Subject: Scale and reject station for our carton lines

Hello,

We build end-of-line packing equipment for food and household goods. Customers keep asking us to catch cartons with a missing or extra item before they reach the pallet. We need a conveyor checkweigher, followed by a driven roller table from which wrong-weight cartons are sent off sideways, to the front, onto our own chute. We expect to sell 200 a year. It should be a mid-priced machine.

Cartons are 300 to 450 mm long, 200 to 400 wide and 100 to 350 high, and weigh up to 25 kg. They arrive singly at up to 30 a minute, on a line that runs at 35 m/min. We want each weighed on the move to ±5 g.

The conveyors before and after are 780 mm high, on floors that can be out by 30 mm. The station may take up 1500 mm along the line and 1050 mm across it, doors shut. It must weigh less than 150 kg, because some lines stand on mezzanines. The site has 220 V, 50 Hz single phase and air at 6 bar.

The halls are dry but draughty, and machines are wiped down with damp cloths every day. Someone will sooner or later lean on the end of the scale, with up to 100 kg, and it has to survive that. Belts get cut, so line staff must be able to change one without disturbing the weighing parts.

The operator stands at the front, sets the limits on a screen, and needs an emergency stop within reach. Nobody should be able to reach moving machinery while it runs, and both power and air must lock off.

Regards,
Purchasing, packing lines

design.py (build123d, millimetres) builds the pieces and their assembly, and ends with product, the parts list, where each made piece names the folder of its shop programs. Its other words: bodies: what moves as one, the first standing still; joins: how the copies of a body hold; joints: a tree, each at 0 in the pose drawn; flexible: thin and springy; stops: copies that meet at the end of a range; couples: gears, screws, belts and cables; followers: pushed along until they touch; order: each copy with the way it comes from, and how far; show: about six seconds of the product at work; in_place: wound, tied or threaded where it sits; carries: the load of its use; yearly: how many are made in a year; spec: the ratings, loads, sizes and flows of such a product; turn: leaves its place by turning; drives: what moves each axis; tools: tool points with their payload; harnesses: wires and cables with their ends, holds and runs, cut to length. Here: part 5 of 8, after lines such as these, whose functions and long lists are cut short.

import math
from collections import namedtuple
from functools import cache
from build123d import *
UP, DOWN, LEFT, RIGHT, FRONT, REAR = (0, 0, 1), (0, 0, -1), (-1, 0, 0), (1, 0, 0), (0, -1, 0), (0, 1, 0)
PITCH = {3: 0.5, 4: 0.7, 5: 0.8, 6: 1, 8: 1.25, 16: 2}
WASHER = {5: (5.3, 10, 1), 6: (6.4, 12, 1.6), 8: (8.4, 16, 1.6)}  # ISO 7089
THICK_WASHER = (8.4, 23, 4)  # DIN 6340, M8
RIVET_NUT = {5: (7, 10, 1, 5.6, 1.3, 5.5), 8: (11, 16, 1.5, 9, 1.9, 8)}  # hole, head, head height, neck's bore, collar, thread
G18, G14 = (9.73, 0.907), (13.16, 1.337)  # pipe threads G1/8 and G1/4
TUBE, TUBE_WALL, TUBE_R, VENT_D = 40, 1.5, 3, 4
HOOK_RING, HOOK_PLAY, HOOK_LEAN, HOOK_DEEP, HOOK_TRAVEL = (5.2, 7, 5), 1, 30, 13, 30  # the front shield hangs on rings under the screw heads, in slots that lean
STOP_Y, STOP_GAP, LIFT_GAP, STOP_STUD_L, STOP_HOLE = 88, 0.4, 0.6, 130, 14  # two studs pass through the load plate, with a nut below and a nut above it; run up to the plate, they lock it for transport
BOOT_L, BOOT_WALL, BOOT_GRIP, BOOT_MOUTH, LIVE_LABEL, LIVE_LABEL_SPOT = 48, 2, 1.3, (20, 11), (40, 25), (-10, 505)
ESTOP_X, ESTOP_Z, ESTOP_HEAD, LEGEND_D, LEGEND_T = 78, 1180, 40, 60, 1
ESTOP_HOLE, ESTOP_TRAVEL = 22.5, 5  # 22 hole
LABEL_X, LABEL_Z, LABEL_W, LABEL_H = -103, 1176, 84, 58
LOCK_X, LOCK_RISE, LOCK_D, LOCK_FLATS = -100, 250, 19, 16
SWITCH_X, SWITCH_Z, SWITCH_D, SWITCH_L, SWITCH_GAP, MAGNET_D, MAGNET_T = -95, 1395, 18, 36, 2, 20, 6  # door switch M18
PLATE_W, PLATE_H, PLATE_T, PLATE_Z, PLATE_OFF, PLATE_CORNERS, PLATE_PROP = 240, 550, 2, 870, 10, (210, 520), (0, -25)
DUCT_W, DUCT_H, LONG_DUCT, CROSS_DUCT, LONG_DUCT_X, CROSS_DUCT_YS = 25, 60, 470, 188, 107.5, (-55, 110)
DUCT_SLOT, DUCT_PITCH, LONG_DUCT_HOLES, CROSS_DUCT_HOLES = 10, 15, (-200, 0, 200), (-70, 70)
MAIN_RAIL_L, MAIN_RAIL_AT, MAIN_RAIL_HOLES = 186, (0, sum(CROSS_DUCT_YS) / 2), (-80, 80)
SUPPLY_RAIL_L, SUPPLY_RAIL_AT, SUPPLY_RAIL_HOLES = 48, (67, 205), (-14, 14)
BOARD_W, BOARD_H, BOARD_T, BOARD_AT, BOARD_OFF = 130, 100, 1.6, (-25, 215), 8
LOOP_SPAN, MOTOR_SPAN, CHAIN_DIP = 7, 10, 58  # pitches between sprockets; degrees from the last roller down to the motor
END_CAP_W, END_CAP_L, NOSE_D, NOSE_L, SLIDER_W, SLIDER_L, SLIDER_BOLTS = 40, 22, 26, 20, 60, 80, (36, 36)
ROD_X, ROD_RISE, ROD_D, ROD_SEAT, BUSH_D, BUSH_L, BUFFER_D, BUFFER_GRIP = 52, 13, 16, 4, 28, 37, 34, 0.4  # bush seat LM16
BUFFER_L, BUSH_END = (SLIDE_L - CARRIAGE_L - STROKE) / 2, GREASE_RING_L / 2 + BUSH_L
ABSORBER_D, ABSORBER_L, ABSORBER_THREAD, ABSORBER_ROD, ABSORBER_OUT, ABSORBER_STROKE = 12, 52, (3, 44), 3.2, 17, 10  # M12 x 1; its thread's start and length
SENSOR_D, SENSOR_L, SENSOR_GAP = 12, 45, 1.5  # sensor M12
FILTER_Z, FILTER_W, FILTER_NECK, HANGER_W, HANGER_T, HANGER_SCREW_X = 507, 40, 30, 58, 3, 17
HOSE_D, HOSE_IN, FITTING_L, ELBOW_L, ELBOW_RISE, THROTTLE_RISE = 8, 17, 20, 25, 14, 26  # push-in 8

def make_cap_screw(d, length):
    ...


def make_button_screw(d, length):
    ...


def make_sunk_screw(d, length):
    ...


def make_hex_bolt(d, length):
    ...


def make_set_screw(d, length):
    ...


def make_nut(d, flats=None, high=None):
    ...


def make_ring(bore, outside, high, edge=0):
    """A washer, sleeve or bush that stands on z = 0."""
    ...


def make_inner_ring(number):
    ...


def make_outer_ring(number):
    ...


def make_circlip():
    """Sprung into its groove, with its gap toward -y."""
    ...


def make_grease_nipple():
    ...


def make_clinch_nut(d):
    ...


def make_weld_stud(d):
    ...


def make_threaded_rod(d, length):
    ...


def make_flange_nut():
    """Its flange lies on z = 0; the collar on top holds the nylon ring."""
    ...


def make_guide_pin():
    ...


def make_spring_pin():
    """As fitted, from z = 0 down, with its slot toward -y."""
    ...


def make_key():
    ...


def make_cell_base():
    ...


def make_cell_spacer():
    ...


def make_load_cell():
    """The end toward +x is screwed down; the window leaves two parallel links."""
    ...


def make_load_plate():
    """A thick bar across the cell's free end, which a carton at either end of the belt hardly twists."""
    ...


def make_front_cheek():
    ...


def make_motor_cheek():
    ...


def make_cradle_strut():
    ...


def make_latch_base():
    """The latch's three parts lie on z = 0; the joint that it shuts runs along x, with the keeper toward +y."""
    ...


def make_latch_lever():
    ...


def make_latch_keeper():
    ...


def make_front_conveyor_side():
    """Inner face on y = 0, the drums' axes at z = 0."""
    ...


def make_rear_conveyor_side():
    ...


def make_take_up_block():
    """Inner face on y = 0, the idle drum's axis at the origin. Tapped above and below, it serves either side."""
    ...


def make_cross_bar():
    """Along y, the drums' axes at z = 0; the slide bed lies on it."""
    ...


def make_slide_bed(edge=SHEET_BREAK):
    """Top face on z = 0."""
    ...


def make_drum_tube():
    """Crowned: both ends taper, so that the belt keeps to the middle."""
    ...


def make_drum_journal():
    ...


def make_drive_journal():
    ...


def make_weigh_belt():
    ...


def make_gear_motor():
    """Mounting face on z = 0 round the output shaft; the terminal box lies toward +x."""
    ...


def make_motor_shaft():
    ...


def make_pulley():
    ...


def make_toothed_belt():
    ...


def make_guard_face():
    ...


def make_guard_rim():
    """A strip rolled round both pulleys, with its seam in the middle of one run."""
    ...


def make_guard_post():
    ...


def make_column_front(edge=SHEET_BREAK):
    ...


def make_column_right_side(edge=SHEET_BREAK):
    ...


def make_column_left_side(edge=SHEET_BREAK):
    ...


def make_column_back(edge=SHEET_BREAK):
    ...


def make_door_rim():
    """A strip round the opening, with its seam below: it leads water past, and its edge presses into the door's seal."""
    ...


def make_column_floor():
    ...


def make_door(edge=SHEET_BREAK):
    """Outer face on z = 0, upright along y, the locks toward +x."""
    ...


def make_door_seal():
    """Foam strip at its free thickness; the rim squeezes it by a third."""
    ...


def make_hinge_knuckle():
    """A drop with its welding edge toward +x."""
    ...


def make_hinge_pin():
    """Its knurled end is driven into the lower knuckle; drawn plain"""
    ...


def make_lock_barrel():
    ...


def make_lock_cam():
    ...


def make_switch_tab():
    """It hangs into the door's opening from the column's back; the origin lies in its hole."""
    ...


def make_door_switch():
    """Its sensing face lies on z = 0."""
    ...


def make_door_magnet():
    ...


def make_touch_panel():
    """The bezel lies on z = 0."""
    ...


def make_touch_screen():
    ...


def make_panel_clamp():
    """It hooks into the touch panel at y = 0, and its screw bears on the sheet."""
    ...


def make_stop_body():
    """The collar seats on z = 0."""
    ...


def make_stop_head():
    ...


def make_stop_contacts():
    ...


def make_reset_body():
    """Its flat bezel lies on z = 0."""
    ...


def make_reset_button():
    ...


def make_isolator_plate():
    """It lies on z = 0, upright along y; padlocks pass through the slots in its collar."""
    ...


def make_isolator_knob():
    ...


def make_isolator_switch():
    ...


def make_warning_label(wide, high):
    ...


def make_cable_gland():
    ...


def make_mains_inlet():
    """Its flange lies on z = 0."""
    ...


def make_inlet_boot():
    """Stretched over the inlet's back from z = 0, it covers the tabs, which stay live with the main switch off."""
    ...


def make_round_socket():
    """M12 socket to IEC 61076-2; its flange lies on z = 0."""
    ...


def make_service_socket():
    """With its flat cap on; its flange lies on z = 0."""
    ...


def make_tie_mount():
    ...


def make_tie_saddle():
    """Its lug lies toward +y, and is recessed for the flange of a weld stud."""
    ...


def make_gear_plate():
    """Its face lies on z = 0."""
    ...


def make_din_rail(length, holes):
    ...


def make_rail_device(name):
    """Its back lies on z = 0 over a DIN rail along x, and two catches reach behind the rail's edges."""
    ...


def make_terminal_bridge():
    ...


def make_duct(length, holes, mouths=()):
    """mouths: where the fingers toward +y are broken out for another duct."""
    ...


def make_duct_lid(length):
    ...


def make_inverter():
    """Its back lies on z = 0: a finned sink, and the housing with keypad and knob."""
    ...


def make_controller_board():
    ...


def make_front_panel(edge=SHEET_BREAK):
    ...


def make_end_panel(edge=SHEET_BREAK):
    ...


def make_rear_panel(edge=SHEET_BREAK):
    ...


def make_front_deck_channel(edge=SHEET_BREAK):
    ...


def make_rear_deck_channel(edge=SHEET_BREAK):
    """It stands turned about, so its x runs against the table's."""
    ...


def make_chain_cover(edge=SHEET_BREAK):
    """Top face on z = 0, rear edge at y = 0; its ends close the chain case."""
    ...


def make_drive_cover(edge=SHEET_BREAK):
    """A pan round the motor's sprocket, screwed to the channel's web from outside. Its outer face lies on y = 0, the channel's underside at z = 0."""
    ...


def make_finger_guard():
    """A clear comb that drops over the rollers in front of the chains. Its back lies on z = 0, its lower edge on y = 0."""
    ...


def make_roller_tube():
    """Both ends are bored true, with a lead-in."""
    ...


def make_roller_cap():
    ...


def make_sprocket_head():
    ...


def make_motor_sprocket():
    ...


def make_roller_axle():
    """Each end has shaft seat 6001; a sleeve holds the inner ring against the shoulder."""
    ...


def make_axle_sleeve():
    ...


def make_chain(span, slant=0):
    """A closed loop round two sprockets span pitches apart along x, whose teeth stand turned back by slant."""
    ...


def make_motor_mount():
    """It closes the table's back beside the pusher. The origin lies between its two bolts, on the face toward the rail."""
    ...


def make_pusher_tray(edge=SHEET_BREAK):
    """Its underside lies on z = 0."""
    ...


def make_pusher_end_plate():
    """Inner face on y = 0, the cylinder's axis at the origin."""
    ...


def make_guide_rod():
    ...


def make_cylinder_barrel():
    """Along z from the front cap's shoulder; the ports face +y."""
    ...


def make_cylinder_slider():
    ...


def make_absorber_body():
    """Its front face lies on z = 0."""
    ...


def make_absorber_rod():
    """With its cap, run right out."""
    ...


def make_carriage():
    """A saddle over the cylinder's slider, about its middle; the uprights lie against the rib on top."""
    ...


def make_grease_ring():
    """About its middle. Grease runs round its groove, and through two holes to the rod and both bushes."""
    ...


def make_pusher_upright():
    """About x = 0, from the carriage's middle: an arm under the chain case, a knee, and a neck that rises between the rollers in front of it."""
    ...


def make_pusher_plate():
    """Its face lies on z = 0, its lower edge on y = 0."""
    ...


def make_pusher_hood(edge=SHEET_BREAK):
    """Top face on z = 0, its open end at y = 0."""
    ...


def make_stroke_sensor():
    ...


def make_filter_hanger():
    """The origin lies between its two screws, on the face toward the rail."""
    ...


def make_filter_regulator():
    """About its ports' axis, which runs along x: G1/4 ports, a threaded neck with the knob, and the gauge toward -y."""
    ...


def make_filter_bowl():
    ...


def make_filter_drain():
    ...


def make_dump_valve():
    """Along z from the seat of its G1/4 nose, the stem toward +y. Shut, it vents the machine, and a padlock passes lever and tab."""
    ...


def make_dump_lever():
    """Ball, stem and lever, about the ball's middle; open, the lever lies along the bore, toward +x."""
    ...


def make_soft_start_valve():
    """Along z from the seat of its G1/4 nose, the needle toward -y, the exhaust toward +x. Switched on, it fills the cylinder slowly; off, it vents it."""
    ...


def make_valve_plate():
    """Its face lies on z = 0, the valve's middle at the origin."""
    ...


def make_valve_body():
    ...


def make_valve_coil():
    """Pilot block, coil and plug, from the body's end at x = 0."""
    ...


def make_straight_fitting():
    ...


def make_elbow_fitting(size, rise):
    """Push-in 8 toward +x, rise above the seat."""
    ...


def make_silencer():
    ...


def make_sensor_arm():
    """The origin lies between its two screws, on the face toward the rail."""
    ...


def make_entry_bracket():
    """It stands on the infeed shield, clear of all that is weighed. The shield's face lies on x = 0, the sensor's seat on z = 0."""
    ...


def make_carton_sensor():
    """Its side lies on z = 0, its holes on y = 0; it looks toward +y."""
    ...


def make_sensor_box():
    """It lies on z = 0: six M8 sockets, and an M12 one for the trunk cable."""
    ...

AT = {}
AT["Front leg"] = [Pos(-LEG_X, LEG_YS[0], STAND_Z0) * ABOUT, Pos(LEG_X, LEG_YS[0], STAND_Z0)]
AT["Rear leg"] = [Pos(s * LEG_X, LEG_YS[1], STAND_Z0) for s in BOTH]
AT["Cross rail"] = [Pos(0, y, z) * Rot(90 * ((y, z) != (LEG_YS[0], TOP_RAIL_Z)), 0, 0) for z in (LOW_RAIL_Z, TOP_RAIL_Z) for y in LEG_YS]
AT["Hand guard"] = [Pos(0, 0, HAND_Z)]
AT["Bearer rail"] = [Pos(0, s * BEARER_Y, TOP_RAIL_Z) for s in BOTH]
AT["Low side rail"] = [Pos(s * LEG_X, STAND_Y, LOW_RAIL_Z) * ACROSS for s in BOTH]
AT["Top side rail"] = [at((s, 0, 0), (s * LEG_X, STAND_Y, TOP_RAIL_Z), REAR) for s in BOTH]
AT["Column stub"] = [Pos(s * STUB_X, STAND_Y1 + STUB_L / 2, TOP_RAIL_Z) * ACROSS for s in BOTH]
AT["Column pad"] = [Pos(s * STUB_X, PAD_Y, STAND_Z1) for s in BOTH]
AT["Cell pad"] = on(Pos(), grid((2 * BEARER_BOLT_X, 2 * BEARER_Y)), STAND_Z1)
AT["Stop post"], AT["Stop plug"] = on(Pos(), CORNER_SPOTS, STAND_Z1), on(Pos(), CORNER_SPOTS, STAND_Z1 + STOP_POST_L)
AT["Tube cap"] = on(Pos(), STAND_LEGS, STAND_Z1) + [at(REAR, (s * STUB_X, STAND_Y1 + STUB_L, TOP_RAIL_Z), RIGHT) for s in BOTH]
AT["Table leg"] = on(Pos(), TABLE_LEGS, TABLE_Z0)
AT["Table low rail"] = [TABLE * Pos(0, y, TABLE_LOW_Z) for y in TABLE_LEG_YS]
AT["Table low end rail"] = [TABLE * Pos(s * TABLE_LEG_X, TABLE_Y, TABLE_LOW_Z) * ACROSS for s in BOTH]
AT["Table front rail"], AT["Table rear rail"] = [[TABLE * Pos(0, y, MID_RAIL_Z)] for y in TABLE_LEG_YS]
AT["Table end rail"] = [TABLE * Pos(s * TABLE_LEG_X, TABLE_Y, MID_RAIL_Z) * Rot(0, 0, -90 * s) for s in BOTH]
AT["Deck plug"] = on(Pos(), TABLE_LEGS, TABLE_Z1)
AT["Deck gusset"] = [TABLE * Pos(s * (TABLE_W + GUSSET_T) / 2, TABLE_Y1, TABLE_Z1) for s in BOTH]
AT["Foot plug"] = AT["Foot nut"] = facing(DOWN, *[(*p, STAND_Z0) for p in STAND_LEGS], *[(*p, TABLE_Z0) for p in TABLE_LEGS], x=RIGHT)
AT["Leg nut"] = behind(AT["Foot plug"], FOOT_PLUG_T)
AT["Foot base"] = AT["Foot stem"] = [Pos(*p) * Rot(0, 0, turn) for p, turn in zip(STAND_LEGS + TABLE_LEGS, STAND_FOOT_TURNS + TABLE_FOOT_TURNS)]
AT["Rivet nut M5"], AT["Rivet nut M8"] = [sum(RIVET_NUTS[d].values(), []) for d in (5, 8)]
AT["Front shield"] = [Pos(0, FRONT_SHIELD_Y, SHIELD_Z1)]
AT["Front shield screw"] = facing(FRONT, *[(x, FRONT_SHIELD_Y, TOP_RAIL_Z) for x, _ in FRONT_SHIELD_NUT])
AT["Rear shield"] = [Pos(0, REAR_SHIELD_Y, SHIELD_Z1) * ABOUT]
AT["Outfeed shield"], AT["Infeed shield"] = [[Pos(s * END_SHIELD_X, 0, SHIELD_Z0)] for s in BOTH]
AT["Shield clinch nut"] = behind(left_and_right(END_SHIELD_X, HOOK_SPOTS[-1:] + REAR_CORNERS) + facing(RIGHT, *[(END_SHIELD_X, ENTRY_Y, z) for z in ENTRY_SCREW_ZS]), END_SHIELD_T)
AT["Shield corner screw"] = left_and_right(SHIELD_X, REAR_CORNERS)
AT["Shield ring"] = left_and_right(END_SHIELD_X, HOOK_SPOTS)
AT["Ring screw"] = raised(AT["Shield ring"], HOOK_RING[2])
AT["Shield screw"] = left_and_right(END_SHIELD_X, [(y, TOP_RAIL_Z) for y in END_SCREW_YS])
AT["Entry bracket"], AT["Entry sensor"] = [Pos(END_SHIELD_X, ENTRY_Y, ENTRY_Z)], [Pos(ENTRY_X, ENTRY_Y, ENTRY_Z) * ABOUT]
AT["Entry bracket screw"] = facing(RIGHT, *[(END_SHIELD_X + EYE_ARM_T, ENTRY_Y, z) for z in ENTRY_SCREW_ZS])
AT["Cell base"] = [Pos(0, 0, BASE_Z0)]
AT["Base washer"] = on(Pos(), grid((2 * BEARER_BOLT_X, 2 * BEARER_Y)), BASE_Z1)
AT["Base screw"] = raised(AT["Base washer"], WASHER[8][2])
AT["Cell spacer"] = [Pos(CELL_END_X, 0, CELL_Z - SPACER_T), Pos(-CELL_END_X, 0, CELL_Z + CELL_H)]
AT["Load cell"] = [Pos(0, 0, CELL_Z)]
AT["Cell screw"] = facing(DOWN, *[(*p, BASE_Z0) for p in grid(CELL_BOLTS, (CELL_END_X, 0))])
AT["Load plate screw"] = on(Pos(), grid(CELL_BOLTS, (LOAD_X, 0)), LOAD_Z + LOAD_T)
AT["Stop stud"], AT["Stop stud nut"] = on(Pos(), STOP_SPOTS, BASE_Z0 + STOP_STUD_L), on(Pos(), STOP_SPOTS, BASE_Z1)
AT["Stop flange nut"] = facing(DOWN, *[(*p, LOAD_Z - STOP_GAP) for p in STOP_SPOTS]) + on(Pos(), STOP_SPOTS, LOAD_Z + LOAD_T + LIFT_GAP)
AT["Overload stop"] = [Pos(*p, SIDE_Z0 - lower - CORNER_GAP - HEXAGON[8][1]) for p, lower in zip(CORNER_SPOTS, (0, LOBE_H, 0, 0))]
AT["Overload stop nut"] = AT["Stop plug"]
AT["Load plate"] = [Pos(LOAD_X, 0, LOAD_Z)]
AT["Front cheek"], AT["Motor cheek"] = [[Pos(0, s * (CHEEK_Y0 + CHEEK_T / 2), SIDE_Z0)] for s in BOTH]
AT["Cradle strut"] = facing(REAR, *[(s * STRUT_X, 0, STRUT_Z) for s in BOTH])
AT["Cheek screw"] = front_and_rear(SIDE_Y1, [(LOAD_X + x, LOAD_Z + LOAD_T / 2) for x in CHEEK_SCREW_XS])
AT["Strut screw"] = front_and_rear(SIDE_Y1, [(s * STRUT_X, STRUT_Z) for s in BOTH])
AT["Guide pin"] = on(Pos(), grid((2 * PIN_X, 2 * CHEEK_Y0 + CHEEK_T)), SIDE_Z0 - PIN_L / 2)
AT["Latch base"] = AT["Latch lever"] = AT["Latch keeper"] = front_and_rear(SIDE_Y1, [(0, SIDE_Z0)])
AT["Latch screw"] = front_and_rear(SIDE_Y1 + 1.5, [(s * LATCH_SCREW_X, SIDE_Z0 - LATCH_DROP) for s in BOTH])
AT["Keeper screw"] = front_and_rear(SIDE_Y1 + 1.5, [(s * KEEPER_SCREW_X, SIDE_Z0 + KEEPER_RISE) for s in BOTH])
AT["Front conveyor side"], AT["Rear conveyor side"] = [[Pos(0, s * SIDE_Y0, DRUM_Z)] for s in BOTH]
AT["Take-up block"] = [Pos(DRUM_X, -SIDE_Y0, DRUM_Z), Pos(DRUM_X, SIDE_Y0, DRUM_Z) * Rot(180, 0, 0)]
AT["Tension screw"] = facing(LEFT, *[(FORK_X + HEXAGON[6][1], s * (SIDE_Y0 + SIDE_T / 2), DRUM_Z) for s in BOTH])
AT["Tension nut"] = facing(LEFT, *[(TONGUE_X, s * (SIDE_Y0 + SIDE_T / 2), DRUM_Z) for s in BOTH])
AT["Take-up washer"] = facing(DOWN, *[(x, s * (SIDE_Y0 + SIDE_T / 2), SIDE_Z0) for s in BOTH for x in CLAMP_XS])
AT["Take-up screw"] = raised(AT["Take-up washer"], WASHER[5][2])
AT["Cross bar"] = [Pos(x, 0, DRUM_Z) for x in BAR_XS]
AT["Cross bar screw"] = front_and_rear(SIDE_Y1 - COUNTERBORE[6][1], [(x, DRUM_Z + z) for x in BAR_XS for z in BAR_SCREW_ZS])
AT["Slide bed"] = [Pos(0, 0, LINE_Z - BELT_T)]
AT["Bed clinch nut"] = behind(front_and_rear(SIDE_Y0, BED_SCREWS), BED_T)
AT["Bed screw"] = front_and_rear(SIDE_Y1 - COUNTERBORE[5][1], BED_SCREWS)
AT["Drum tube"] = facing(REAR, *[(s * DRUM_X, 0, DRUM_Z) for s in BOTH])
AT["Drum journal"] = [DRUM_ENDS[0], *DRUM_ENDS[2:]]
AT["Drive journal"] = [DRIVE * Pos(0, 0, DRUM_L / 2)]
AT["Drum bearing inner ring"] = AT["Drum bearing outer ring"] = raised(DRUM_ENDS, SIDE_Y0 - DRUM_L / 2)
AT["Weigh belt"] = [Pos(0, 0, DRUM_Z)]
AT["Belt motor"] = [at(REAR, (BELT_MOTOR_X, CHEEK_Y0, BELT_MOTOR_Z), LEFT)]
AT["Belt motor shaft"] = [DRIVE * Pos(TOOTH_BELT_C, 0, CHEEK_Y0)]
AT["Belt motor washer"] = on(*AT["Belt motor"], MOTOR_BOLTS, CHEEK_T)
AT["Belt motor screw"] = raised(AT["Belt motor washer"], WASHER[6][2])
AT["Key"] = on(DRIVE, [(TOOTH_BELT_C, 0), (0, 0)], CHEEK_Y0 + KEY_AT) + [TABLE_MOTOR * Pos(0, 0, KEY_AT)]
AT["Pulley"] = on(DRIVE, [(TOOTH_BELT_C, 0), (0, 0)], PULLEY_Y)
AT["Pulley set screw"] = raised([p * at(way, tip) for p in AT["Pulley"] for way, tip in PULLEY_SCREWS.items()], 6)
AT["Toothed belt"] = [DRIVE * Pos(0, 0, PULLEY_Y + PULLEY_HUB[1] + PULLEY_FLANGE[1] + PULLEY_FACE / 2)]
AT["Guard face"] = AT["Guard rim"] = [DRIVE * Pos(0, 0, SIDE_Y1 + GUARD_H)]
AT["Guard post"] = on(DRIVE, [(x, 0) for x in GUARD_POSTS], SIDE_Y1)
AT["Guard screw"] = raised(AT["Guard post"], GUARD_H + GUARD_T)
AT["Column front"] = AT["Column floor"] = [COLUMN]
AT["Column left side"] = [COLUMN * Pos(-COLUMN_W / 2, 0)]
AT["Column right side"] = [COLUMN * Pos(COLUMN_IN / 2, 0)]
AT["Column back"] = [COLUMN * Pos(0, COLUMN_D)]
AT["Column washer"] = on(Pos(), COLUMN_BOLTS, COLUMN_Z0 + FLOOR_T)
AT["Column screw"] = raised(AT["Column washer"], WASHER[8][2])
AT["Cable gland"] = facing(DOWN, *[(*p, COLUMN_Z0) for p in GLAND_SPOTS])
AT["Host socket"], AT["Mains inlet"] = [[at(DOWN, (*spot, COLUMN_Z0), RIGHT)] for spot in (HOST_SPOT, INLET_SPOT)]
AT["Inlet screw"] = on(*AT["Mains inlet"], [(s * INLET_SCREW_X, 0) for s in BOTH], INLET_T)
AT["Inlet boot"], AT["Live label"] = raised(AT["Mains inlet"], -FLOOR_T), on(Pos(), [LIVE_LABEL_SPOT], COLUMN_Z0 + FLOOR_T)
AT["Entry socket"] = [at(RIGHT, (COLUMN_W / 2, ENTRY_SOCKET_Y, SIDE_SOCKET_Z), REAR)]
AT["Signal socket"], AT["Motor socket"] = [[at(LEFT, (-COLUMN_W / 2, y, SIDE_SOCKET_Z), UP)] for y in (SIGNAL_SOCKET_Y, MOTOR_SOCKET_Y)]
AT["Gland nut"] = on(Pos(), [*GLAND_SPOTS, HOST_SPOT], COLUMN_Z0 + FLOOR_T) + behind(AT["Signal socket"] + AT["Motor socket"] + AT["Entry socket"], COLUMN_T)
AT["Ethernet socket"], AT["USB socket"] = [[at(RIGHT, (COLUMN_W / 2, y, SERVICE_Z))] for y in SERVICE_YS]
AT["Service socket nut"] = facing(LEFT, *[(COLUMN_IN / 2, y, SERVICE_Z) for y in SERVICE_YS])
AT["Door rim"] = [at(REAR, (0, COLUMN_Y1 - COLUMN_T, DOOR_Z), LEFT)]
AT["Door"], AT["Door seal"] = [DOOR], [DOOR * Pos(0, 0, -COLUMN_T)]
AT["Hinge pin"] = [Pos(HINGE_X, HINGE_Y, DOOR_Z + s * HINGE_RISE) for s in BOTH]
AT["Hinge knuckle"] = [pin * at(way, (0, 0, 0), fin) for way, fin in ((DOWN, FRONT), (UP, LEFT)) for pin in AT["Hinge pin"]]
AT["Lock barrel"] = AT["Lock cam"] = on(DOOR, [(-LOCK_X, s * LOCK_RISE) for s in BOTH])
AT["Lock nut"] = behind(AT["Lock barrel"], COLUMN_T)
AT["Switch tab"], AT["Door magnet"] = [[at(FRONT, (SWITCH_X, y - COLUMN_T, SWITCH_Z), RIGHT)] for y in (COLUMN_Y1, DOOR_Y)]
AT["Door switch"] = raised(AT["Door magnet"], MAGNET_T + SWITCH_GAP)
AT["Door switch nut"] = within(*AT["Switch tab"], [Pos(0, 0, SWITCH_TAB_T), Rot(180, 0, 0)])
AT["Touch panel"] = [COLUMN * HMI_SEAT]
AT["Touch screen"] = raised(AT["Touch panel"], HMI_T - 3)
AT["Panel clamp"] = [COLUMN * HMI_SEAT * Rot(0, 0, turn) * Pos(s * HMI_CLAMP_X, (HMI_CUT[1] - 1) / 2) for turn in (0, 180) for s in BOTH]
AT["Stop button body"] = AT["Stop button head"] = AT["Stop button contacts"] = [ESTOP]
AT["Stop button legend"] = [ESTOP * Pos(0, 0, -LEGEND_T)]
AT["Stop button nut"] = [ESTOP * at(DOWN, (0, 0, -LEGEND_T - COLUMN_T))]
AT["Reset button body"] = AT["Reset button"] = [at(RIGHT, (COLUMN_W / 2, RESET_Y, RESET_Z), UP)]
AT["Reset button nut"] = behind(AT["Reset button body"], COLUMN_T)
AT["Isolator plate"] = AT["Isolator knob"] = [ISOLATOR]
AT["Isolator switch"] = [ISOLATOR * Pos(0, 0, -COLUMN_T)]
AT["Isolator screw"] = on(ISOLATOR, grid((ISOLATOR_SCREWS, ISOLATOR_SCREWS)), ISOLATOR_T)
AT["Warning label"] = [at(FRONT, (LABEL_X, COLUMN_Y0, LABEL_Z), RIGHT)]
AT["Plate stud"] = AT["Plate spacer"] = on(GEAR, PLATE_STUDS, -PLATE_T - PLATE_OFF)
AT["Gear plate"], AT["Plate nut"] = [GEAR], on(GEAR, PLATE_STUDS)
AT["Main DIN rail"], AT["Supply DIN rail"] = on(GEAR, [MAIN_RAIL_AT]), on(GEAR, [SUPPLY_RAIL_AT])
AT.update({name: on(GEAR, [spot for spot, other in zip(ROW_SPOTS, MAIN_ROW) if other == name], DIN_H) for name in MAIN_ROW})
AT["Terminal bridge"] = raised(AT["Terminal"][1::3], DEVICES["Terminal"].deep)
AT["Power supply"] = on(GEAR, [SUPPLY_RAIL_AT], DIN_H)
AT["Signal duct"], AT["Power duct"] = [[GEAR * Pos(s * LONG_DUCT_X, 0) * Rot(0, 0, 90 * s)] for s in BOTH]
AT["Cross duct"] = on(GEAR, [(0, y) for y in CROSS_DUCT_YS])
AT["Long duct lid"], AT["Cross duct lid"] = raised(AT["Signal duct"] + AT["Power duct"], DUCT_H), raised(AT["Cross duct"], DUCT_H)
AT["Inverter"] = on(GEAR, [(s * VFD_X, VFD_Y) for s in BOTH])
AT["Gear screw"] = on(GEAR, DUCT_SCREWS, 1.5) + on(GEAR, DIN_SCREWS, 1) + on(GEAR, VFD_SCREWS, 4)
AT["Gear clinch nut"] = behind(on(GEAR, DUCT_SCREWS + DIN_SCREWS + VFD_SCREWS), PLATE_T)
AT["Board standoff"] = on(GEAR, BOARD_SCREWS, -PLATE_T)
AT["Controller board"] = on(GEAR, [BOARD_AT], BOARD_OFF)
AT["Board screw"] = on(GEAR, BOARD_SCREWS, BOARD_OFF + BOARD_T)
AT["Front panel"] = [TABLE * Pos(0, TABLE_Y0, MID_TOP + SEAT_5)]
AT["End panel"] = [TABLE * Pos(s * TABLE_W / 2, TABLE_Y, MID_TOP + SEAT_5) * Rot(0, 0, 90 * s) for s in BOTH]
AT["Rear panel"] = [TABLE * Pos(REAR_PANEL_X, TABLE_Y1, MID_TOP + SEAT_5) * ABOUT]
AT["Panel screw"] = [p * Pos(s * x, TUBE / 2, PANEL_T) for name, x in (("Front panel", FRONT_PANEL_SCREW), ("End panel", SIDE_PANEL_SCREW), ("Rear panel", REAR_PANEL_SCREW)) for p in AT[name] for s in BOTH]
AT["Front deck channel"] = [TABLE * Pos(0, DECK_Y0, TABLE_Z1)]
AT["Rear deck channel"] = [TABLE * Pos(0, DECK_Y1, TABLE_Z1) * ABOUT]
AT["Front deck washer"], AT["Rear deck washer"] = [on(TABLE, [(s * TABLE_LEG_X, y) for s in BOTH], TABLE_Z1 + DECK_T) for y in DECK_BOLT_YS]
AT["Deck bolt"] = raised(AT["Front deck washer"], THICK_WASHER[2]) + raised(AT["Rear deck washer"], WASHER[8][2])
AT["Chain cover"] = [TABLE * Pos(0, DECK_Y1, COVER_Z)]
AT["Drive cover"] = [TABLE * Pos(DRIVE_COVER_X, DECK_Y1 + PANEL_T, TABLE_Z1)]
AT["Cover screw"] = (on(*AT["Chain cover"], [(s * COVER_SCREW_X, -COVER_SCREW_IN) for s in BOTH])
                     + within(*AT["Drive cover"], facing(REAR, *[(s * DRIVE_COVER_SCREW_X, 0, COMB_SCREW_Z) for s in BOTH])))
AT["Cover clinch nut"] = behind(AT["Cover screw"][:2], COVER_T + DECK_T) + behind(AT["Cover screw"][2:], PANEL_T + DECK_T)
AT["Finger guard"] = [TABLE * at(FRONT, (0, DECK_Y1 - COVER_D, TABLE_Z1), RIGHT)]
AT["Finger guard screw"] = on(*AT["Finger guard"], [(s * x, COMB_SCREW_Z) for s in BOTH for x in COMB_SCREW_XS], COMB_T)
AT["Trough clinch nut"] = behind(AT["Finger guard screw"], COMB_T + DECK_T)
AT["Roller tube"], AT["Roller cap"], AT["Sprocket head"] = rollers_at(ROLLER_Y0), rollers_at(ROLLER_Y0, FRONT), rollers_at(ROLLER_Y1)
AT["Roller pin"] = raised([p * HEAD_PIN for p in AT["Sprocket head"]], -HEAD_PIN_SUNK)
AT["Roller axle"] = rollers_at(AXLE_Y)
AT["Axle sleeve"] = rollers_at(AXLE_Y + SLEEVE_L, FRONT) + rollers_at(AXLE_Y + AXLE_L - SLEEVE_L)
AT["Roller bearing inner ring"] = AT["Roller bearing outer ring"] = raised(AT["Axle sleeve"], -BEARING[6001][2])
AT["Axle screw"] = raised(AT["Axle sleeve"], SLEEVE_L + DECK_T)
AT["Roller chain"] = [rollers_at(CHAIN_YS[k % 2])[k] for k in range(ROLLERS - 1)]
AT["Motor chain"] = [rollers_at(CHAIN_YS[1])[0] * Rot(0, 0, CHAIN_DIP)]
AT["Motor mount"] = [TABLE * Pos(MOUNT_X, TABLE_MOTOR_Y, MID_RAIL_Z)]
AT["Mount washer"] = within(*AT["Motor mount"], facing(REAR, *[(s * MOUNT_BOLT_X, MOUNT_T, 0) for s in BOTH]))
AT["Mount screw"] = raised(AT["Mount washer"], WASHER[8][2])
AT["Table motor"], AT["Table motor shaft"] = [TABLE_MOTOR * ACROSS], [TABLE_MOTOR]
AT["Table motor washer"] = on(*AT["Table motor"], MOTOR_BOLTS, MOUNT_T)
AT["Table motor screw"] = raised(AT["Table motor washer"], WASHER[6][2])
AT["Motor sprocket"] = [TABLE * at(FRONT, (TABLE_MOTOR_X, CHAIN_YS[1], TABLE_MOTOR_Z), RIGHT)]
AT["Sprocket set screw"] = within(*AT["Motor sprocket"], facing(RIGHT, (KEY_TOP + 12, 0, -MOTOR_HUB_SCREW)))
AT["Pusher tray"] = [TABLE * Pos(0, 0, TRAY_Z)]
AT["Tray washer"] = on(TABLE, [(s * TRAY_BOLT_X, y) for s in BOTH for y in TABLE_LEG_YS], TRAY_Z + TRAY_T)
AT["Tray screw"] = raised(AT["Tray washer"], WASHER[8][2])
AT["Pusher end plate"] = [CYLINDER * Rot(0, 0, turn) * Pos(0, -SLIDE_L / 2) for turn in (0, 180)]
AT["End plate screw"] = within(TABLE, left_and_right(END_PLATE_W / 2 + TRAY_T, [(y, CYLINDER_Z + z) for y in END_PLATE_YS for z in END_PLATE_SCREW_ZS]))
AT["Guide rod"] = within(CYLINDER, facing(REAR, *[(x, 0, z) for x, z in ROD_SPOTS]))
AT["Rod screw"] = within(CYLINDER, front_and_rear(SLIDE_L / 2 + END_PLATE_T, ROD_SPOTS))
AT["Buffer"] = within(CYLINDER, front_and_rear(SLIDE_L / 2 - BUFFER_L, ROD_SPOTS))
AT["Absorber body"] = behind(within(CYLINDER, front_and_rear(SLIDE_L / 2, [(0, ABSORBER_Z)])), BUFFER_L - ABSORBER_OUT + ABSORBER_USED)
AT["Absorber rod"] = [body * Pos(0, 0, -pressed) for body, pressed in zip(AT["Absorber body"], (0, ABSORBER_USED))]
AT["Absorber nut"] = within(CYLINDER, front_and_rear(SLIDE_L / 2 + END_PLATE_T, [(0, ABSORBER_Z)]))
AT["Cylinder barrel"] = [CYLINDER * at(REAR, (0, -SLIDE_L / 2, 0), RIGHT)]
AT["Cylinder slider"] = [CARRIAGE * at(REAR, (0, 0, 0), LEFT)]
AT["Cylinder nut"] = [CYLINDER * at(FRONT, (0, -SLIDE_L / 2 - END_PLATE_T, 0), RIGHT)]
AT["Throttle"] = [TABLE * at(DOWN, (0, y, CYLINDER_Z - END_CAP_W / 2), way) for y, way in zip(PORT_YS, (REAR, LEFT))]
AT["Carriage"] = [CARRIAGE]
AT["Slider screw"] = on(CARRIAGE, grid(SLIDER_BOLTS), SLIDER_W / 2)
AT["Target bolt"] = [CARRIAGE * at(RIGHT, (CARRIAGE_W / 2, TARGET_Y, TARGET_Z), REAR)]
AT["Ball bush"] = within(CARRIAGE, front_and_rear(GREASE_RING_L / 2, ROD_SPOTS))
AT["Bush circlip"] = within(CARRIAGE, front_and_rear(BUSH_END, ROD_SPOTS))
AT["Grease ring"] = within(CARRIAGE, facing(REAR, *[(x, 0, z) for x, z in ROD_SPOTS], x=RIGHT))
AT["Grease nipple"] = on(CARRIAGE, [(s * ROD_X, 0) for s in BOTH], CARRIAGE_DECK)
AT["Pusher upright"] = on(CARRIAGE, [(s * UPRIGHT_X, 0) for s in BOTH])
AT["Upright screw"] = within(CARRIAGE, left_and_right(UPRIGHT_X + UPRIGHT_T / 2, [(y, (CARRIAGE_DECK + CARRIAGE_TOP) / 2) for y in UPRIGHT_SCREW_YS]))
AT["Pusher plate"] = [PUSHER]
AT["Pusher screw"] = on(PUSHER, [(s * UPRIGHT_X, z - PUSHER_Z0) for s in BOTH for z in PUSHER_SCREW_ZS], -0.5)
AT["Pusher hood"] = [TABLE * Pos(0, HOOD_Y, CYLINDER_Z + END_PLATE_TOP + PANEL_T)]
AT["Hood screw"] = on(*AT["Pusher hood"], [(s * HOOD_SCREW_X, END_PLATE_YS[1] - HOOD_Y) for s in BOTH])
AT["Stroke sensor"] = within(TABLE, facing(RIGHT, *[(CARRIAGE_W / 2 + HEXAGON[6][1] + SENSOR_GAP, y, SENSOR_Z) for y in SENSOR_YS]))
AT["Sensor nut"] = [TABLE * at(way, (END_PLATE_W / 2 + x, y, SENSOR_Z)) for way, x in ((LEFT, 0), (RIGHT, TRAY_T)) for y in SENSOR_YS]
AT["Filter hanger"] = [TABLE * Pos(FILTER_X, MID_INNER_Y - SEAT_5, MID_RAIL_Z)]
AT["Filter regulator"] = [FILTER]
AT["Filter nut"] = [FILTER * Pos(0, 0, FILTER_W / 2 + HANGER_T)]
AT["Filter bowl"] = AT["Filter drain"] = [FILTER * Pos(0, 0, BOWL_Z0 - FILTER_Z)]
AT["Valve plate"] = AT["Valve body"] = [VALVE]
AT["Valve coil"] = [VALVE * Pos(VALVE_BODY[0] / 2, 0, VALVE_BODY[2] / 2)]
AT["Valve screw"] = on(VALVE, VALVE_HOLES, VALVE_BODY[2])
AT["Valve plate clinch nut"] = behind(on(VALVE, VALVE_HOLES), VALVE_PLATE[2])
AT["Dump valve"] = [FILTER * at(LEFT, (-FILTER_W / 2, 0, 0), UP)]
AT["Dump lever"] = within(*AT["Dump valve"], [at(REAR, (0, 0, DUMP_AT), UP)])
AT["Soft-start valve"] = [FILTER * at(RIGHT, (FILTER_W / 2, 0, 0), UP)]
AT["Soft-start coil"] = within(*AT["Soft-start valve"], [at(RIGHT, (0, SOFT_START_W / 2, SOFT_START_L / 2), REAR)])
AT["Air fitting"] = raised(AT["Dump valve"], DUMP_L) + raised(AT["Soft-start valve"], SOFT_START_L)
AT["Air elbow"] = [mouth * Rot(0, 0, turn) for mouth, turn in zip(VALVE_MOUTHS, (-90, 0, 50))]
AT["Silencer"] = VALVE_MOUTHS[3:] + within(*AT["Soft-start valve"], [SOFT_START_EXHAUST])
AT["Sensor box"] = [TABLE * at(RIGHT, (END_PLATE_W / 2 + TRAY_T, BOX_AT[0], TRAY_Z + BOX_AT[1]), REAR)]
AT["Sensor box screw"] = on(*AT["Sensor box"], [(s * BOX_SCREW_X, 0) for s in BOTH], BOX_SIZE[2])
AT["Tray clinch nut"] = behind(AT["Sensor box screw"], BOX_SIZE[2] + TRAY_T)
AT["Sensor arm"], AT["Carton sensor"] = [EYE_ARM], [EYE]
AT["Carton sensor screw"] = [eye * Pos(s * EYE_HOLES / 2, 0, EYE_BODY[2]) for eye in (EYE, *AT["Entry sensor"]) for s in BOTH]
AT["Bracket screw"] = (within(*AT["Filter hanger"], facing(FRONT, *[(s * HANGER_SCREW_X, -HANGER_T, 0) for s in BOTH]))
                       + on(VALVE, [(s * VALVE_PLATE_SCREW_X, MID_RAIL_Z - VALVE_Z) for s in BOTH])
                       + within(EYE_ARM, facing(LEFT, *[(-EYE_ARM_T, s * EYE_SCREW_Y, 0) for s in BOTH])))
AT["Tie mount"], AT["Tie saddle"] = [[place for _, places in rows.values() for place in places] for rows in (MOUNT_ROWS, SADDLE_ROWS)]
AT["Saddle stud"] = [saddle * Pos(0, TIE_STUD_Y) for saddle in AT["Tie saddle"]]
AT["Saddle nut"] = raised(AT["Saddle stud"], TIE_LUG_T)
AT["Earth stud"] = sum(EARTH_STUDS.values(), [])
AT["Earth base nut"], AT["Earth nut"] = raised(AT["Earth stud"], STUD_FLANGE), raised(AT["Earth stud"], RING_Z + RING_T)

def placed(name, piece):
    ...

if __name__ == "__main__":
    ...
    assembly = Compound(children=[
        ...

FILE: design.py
        *placed("Shield corner screw", make_button_screw(5, 6)),  # Shield corner screw
        *placed("Shield screw", make_button_screw(5, 12)),  # Shield screw
        *placed("Shield ring", make_ring(*HOOK_RING)),  # Shield ring
        *placed("Ring screw", make_button_screw(5, 16)),  # Ring screw
        *placed("Entry bracket", make_entry_bracket()),  # Entry bracket
        *placed("Entry bracket screw", make_button_screw(5, 10)),  # Entry bracket screw
        *placed("Entry sensor", make_carton_sensor()),  # Entry sensor
        *placed("Cell base", make_cell_base()),  # Cell base
        *placed("Base washer", make_ring(*WASHER[8])),  # Base washer
        *placed("Base screw", make_cap_screw(8, 20)),  # Base screw
        *placed("Cell spacer", make_cell_spacer()),  # Cell spacer
        *placed("Load cell", make_load_cell()),  # Load cell
        *placed("Cell screw", make_cap_screw(8, 35)),  # Cell screw
        *placed("Stop stud", make_threaded_rod(8, STOP_STUD_L)),  # Stop stud
        *placed("Stop stud nut", make_nut(8)),  # Stop stud nut
        *placed("Stop flange nut", make_flange_nut()),  # Stop flange nut
        *placed("Overload stop", make_hex_bolt(8, 90)),  # Overload stop
        *placed("Overload stop nut", make_nut(8)),  # Overload stop nut
        *placed("Load plate", make_load_plate()),  # Load plate
        *placed("Load plate screw", make_cap_screw(8, 45)),  # Load plate screw
        *placed("Front cheek", make_front_cheek()),  # Front cheek
        *placed("Motor cheek", make_motor_cheek()),  # Motor cheek
        *placed("Cradle strut", make_cradle_strut()),  # Cradle strut
        *placed("Cheek screw", make_cap_screw(8, 25)),  # Cheek screw
        *placed("Strut screw", make_cap_screw(6, 20)),  # Strut screw
        *placed("Guide pin", make_guide_pin()),  # Guide pin
        *placed("Latch base", make_latch_base()),  # Latch base
        *placed("Latch lever", make_latch_lever()),  # Latch lever
        *placed("Latch keeper", make_latch_keeper()),  # Latch keeper
        *placed("Latch screw", make_button_screw(4, 10)),  # Latch screw
        *placed("Keeper screw", make_button_screw(4, 10)),  # Keeper screw
        *placed("Front conveyor side", make_front_conveyor_side()),  # Front conveyor side
        *placed("Rear conveyor side", make_rear_conveyor_side()),  # Rear conveyor side
        *placed("Take-up block", make_take_up_block()),  # Take-up block
        *placed("Tension screw", make_hex_bolt(6, 40)),  # Tension screw
        *placed("Tension nut", make_nut(6)),  # Tension nut
        *placed("Take-up washer", make_ring(*WASHER[5])),  # Take-up washer
        *placed("Take-up screw", make_cap_screw(5, 20)),  # Take-up screw
        *placed("Cross bar", make_cross_bar()),  # Cross bar
        *placed("Cross bar screw", make_cap_screw(6, 20)),  # Cross bar screw
        *placed("Slide bed", make_slide_bed()),  # Slide bed
        *placed("Bed clinch nut", make_clinch_nut(5)),  # Bed clinch nut
        *placed("Bed screw", make_cap_screw(5, 16)),  # Bed screw
        *placed("Drum tube", make_drum_tube()),  # Drum tube
        *placed("Drum journal", make_drum_journal()),  # Drum journal
        *placed("Drive journal", make_drive_journal()),  # Drive journal
        *placed("Drum bearing inner ring", make_inner_ring(6002)),  # Drum bearing inner ring
        *placed("Drum bearing outer ring", make_outer_ring(6002)),  # Drum bearing outer ring
        *placed("Weigh belt", make_weigh_belt()),  # Weigh belt
        *placed("Belt motor", make_gear_motor()),  # Belt motor
        *placed("Belt motor shaft", make_motor_shaft()),  # Belt motor shaft
        *placed("Belt motor washer", make_ring(*WASHER[6])),  # Belt motor washer
        *placed("Belt motor screw", make_cap_screw(6, 25)),  # Belt motor screw
        *placed("Key", make_key()),  # Key
        *placed("Pulley", make_pulley()),  # Pulley
        *placed("Pulley set screw", make_set_screw(5, 6)),  # Pulley set screw
        *placed("Toothed belt", make_toothed_belt()),  # Toothed belt
        *placed("Guard face", make_guard_face()),  # Guard face
        *placed("Guard rim", make_guard_rim()),  # Guard rim
        *placed("Guard post", make_guard_post()),  # Guard post
        *placed("Guard screw", make_button_screw(5, 10)),  # Guard screw
        *placed("Column front", make_column_front()),  # Column front
        *placed("Column left side", make_column_left_side()),  # Column left side
        *placed("Column right side", make_column_right_side()),  # Column right side
        *placed("Column back", make_column_back()),  # Column back
        *placed("Column floor", make_column_floor()),  # Column floor
        *placed("Column washer", make_ring(*WASHER[8])),  # Column washer
        *placed("Column screw", make_hex_bolt(8, 16)),  # Column screw
        *placed("Cable gland", make_cable_gland()),  # Cable gland
        *placed("Gland nut", make_nut(16, 20, 4)),  # Gland nut
        *placed("Mains inlet", make_mains_inlet()),  # Mains inlet
        *placed("Inlet screw", make_sunk_screw(3, 8)),  # Inlet screw
        *placed("Inlet boot", make_inlet_boot()),  # Inlet boot
        *placed("Live label", make_warning_label(*LIVE_LABEL)),  # Live label

        *placed("Host socket", make_round_socket()),  # Host socket
        *placed("Signal socket", make_round_socket()),  # Signal socket
        *placed("Motor socket", make_round_socket()),  # Motor socket
        *placed("Entry socket", make_round_socket()),  # Entry socket
        *placed("Ethernet socket", make_service_socket()),  # Ethernet socket
        *placed("USB socket", make_service_socket()),  # USB socket
        *placed("Service socket nut", make_nut(22, 27, 4)),  # Service socket nut
        *placed("Door rim", make_door_rim()),  # Door rim
        *placed("Door", make_door()),  # Door
        *placed("Door seal", make_door_seal()),  # Door seal
        *placed("Hinge pin", make_hinge_pin()),  # Hinge pin
        *placed("Hinge knuckle", make_hinge_knuckle()),  # Hinge knuckle
        *placed("Lock barrel", make_lock_barrel()),  # Lock barrel
        *placed("Lock cam", make_lock_cam()),  # Lock cam
        *placed("Lock nut", make_nut(LOCK_D, 22, 3)),  # Lock nut
        *placed("Switch tab", make_switch_tab()),  # Switch tab
        *placed("Door switch", make_door_switch()),  # Door switch
        *placed("Door switch nut", make_nut(SWITCH_D, 24, 4)),  # Door switch nut
        *placed("Door magnet", make_door_magnet()),  # Door magnet
        *placed("Touch panel", make_touch_panel()),  # Touch panel
        *placed("Touch screen", make_touch_screen()),  # Touch screen
        *placed("Panel clamp", make_panel_clamp()),  # Panel clamp
        *placed("Stop button body", make_stop_body()),  # Stop button body
        *placed("Stop button head", make_stop_head()),  # Stop button head
        *placed("Stop button contacts", make_stop_contacts()),  # Stop button contacts
        *placed("Stop button nut", make_ring(22, 29, 6)),  # Stop button nut
        *placed("Stop button legend", make_ring(ESTOP_HOLE, LEGEND_D, LEGEND_T)),  # Stop button legend
        *placed("Reset button body", make_reset_body()),  # Reset button body
        *placed("Reset button", make_reset_button()),  # Reset button
        *placed("Reset button nut", make_nut(22, 25, 3.5)),  # Reset button nut
        *placed("Isolator plate", make_isolator_plate()),  # Isolator plate
        *placed("Isolator knob", make_isolator_knob()),  # Isolator knob
        *placed("Isolator switch", make_isolator_switch()),  # Isolator switch
        *placed("Isolator screw", make_button_screw(4, 16)),  # Isolator screw
        *placed("Warning label", make_warning_label(LABEL_W, LABEL_H)),  # Warning label
        *placed("Plate stud", make_weld_stud(6)),  # Plate stud
        *placed("Plate spacer", make_ring(8, 14, PLATE_OFF)),  # Plate spacer
        *placed("Plate nut", make_nut(6)),  # Plate nut
        *placed("Gear plate", make_gear_plate()),  # Gear plate
        *placed("Main DIN rail", make_din_rail(MAIN_RAIL_L, MAIN_RAIL_HOLES)),  # Main DIN rail
        *placed("Supply DIN rail", make_din_rail(SUPPLY_RAIL_L, SUPPLY_RAIL_HOLES)),  # Supply DIN rail
        *placed("Circuit breaker", make_rail_device("Circuit breaker")),  # Circuit breaker
        *placed("Contactor", make_rail_device("Contactor")),  # Contactor
        *placed("Safety relay", make_rail_device("Safety relay")),  # Safety relay
        *placed("Terminal", make_rail_device("Terminal")),  # Terminal
        *placed("Earth terminal", make_rail_device("Earth terminal")),  # Earth terminal
        *placed("End stop", make_rail_device("End stop")),  # End stop
        *placed("Power supply", make_rail_device("Power supply")),  # Power supply
        *placed("Terminal bridge", make_terminal_bridge()),  # Terminal bridge
        *placed("Signal duct", make_duct(LONG_DUCT, LONG_DUCT_HOLES, tuple(-y for y in CROSS_DUCT_YS))),  # Signal duct
        *placed("Power duct", make_duct(LONG_DUCT, LONG_DUCT_HOLES, CROSS_DUCT_YS)),  # Power duct
        *placed("Long duct lid", make_duct_lid(LONG_DUCT)),  # Long duct lid
        *placed("Cross duct", make_duct(CROSS_DUCT, CROSS_DUCT_HOLES)),  # Cross duct
        *placed("Cross duct lid", make_duct_lid(CROSS_DUCT)),  # Cross duct lid
        *placed("Inverter", make_inverter()),  # Inverter
        *placed("Gear screw", make_button_screw(4, 8)),  # Gear screw
        *placed("Gear clinch nut", make_clinch_nut(4)),  # Gear clinch nut
        *placed("Board standoff", make_ring(3, 4.2, PLATE_T + BOARD_OFF)),  # Board standoff
        *placed("Controller board", make_controller_board()),  # Controller board
        *placed("Board screw", make_button_screw(3, 6)),  # Board screw
        *placed("Front panel", make_front_panel()),  # Front panel
        *placed("End panel", make_end_panel()),  # End panel
        *placed("Rear panel", make_rear_panel()),  # Rear panel
        *placed("Panel screw", make_button_screw(5, 12)),  # Panel screw
        *placed("Front deck channel", make_front_deck_channel()),  # Front deck channel
        *placed("Rear deck channel", make_rear_deck_channel()),  # Rear deck channel
        *placed("Front deck washer", make_ring(*THICK_WASHER)),  # Front deck washer
        *placed("Rear deck washer", make_ring(*WASHER[8])),  # Rear deck washer
        *placed("Deck bolt", make_hex_bolt(8, 16)),  # Deck bolt
        *placed("Chain cover", make_chain_cover()),  # Chain cover
        *placed("Drive cover", make_drive_cover()),  # Drive cover
        *placed("Cover screw", make_button_screw(5, 8)),  # Cover screw
        *placed("Cover clinch nut", make_clinch_nut(5)),  # Cover clinch nut
        *placed("Finger guard", make_finger_guard()),  # Finger guard
        *placed("Finger guard screw", make_button_screw(4, 8)),  # Finger guard screw
        *placed("Trough clinch nut", make_clinch_nut(4)),  # Trough clinch nut
        *placed("Roller tube", make_roller_tube()),  # Roller tube
        *placed("Roller cap", make_roller_cap()),  # Roller cap
        *placed("Sprocket head", make_sprocket_head()),  # Sprocket head
        *placed("Roller pin", make_spring_pin()),  # Roller pin
        *placed("Roller axle", make_roller_axle()),  # Roller axle
        *placed("Axle sleeve", make_axle_sleeve()),  # Axle sleeve
        *placed("Roller bearing inner ring", make_inner_ring(6001)),  # Roller bearing inner ring
        *placed("Roller bearing outer ring", make_outer_ring(6001)),  # Roller bearing outer ring
        *placed("Axle screw", make_button_screw(8, 16)),  # Axle screw
        *placed("Roller chain", make_chain(LOOP_SPAN)),  # Roller chain
        *placed("Motor chain", make_chain(MOTOR_SPAN, CHAIN_DIP)),  # Motor chain
        *placed("Motor mount", make_motor_mount()),  # Motor mount
        *placed("Mount washer", make_ring(*WASHER[8])),  # Mount washer
        *placed("Mount screw", make_cap_screw(8, 20)),  # Mount screw
        *placed("Table motor", make_gear_motor()),  # Table motor
        *placed("Table motor shaft", make_motor_shaft()),  # Table motor shaft
        *placed("Table motor washer", make_ring(*WASHER[6])),  # Table motor washer
        *placed("Table motor screw", make_hex_bolt(6, 16)),  # Table motor screw
        *placed("Motor sprocket", make_motor_sprocket()),  # Motor sprocket
        *placed("Sprocket set screw", make_set_screw(5, 12)),  # Sprocket set screw
        *placed("Pusher tray", make_pusher_tray()),  # Pusher tray
        *placed("Tray washer", make_ring(*WASHER[8])),  # Tray washer
        *placed("Tray screw", make_button_screw(8, 20)),  # Tray screw
        *placed("Pusher end plate", make_pusher_end_plate()),  # Pusher end plate
        *placed("End plate screw", make_button_screw(6, 12)),  # End plate screw
        *placed("Guide rod", make_guide_rod()),  # Guide rod
        *placed("Rod screw", make_cap_screw(8, 20)),  # Rod screw
        *placed("Buffer", make_ring(ROD_D - BUFFER_GRIP, BUFFER_D, BUFFER_L)),  # Buffer
        *placed("Absorber body", make_absorber_body()),  # Absorber body
        *placed("Absorber rod", make_absorber_rod()),  # Absorber rod
        *placed("Absorber nut", make_nut(ABSORBER_D, 17, 4)),  # Absorber nut
        *placed("Cylinder barrel", make_cylinder_barrel()),  # Cylinder barrel
        *placed("Cylinder slider", make_cylinder_slider()),  # Cylinder slider
        *placed("Cylinder nut", make_nut(NOSE_D, 32, 8)),  # Cylinder nut
        *placed("Throttle", make_elbow_fitting(G18, THROTTLE_RISE)),  # Throttle
        *placed("Carriage", make_carriage()),  # Carriage
        *placed("Slider screw", make_cap_screw(6, 8)),  # Slider screw
        *placed("Target bolt", make_hex_bolt(6, 10)),  # Target bolt
        *placed("Ball bush", make_ring(ROD_D + 0.06, BUSH_D, BUSH_L)),  # Ball bush
        *placed("Bush circlip", make_circlip()),  # Bush circlip
        *placed("Grease ring", make_grease_ring()),  # Grease ring
        *placed("Grease nipple", make_grease_nipple()),  # Grease nipple
        *placed("Pusher upright", make_pusher_upright()),  # Pusher upright
        *placed("Upright screw", make_cap_screw(6, 20)),  # Upright screw
        *placed("Pusher plate", make_pusher_plate()),  # Pusher plate
        *placed("Pusher screw", make_sunk_screw(5, 16)),  # Pusher screw
        *placed("Pusher hood", make_pusher_hood()),  # Pusher hood
        *placed("Hood screw", make_button_screw(5, 10)),  # Hood screw
        *placed("Stroke sensor", make_stroke_sensor()),  # Stroke sensor
        *placed("Sensor nut", make_nut(SENSOR_D, 17, 4)),  # Sensor nut
        *placed("Filter hanger", make_filter_hanger()),  # Filter hanger
        *placed("Filter regulator", make_filter_regulator()),  # Filter regulator
        *placed("Filter bowl", make_filter_bowl()),  # Filter bowl
        *placed("Filter drain", make_filter_drain()),  # Filter drain
        *placed("Filter nut", make_ring(FILTER_NECK, 38, 6)),  # Filter nut
        *placed("Valve plate", make_valve_plate()),  # Valve plate
        *placed("Valve body", make_valve_body()),  # Valve body
        *placed("Valve coil", make_valve_coil()),  # Valve coil
        *placed("Valve screw", make_cap_screw(4, 30)),  # Valve screw
        *placed("Valve plate clinch nut", make_clinch_nut(4)),  # Valve plate clinch nut
        *placed("Air fitting", make_straight_fitting()),  # Air fitting
        *placed("Air elbow", make_elbow_fitting(G14, ELBOW_RISE)),  # Air elbow
        *placed("Silencer", make_silencer()),  # Silencer
        *placed("Sensor arm", make_sensor_arm()),  # Sensor arm
        *placed("Carton sensor", make_carton_sensor()),  # Carton sensor
        *placed("Carton sensor screw", make_cap_screw(3, 16)),  # Carton sensor screw
        *placed("Bracket screw", make_button_screw(5, 12)),  # Bracket screw
        *placed("Dump valve", make_dump_valve()),  # Dump valve
        *placed("Dump lever", make_dump_lever()),  # Dump lever
        *placed("Soft-start valve", make_soft_start_valve()),  # Soft-start valve
        *placed("Soft-start coil", make_valve_coil()),  # Soft-start coil
        *placed("Sensor box", make_sensor_box()),  # Sensor box
        *placed("Sensor box screw", make_cap_screw(4, 20)),  # Sensor box screw
        *placed("Tray clinch nut", make_clinch_nut(4)),  # Tray clinch nut
        *placed("Tie mount", make_tie_mount()),  # Tie mount
        *placed("Tie saddle", make_tie_saddle()),  # Tie saddle
        *placed("Saddle stud", make_weld_stud(4)),  # Saddle stud
        *placed("Saddle nut", make_nut(4)),  # Saddle nut
        *placed("Earth stud", make_weld_stud(6)),  # Earth stud
        *placed("Earth base nut", make_nut(6)),  # Earth base nut
        *placed("Earth nut", make_nut(6)),  # Earth nut
    ])


# ---- The product
STAINLESS, TURNED, ANODISED = ("stainless steel 304", "stainless steel"), ("stainless steel 303", "stainless steel"), ("aluminium 6061-T6", "anodised aluminium")
DEVICE = ("PA6-GF30 V0", "light grey plastic")
FOOT = "levelling foot M16 x 150, base 100 with two anchor holes, 1000 kg"
LATCH = "toggle latch 60, wire loop, side tabs, stainless"
HINGE = "weld-on hinge 10 x 60 with drive-in pin, stainless"
LOCK = "cam lock 19 x 14, ramped cam 31, keyed alike"
TOUCH_PANEL = "touch panel 7 inch, cut-out 192 x 138, 24 V 8 W"
STOP_BUTTON = "emergency stop button 22 mm, 40 mm head, twist release, 2 NC, 24 V"
RESET_BUTTON = "panel push button 22 mm, momentary, flush, 1 NO, 24 V 5 A"
MAIN_SWITCH = "main switch 20 A 230 V, 2-pole, 0-1, padlockable, plate 64 x 64"
BELT_MOTOR = "induction gear motor 90 W, 3 x 220 V, 1350 rpm, 90 frame, spur gearhead 7.5:1"
ROLLER_MOTOR = "induction gear motor 90 W, 3 x 220 V, 1350 rpm, 90 frame, spur gearhead 5:1"
AIR_CYLINDER = "rodless air cylinder 32 x 500, magnetically coupled, high-speed build to 1000 mm/s, 483 N at 6 bar"
ABSORBER = "self-compensating hydraulic shock absorber M12 x 1, stroke 10, 9 N m a stroke"
AIR_FILTER = "air filter-regulator G1/4 with gauge and manual drain, 500 L/min"
DUMP_VALVE = "lockable venting ball valve G1/4, male to female"
SOFT_START = "pneumatic soft-start and exhaust solenoid valve 3/2, G1/4 male to female, 900 L/min, 24 V DC 3 W"
LONG_DUCTS = "slotted wiring duct 25 x 60 with lid, 470 long"
AIR_VALVE = "pneumatic solenoid valve 5/2, G1/4, 24 V DC 3 W, spring return"


def made(folder, material=STAINLESS[0], finish=STAINLESS[1]):
    return {"folder": folder, "material": material, "finish": finish}


def fastener(name):
    return {"bought": name, "material": STAINLESS[0], "finish": STAINLESS[1]}


def hard_clinch_nut(d):
    """The kind for stainless sheet, which has to be harder than the sheet."""
    return {**fastener(f"CLINCH M{d}"), "material": "stainless steel 17-4PH"}


def unit(name, material, finish, grams, *threads):
    return {"bought": name, "material": material, "finish": finish, "grams": grams, **({"threads": list(threads)} if threads else {})}


def thread(male, d, pitch, start, way, length):
    return {"male": male, "d": d, "pitch": pitch, "from": list(start), "to": [p + w * length for p, w in zip(start, way)]}


def rivet_nut(d, grams):
    *_, collar, threaded = RIVET_NUT[d]
    tapped = thread(False, d, PITCH[d], (0, 0, -TUBE_WALL - collar), DOWN, threaded)
    return {**unit(f"blind rivet nut M{d}, flat head, sheet 0.5-3, stainless", *STAINLESS, grams, tapped), "set": True}

def copies(name, *numbers):
    """The names of a piece's copies: all, or those with the numbers given."""
    return [f"{name}-{k}" for k in numbers or range(1, len(AT[name]) + 1)]


def every(*names):
    return [copy for name in names for copy in copies(name)]


def place_of(copy):
    name, _, number = copy.rpartition("-")
    return AT[name][int(number) - 1]


def axis_of(copy):
    return tuple(round(v, 6) + 0.0 for v in place_of(copy).z_axis.direction)


def joined(parts, hosts, how, count=1):
    """Joins each part to the hosts that lie nearest to it in plan."""
    return [[part, host, how] for part in parts for host in sorted(hosts, key=lambda h: math.dist(tuple(place_of(h).position)[:2], tuple(place_of(part).position)[:2]))[:count]]


def carried(name, carriers, how):
    """Joins each copy to the piece with which its place is listed."""
    return [[copy, host, how] for copy, host in zip(copies(name), [host for host, places in carriers for _ in places])]


def put(parts, way, travel=60):
    return {"put": [parts] if isinstance(parts, str) else parts, "from": list(way), "travel": travel}


def led(parts, *moves):
    """A step of several straight moves, from the place outward."""
    return {"put": parts, "path": [list(move) for move in moves]}


def fit(parts, travel=30):
    """Steps that bring each part in along its own axis."""
    return [put([p for p in parts if axis_of(p) == way], way, travel) for way in dict.fromkeys(map(axis_of, parts))]


def singly(parts, travel):
    return [put(part, axis_of(part), travel) for part in parts]
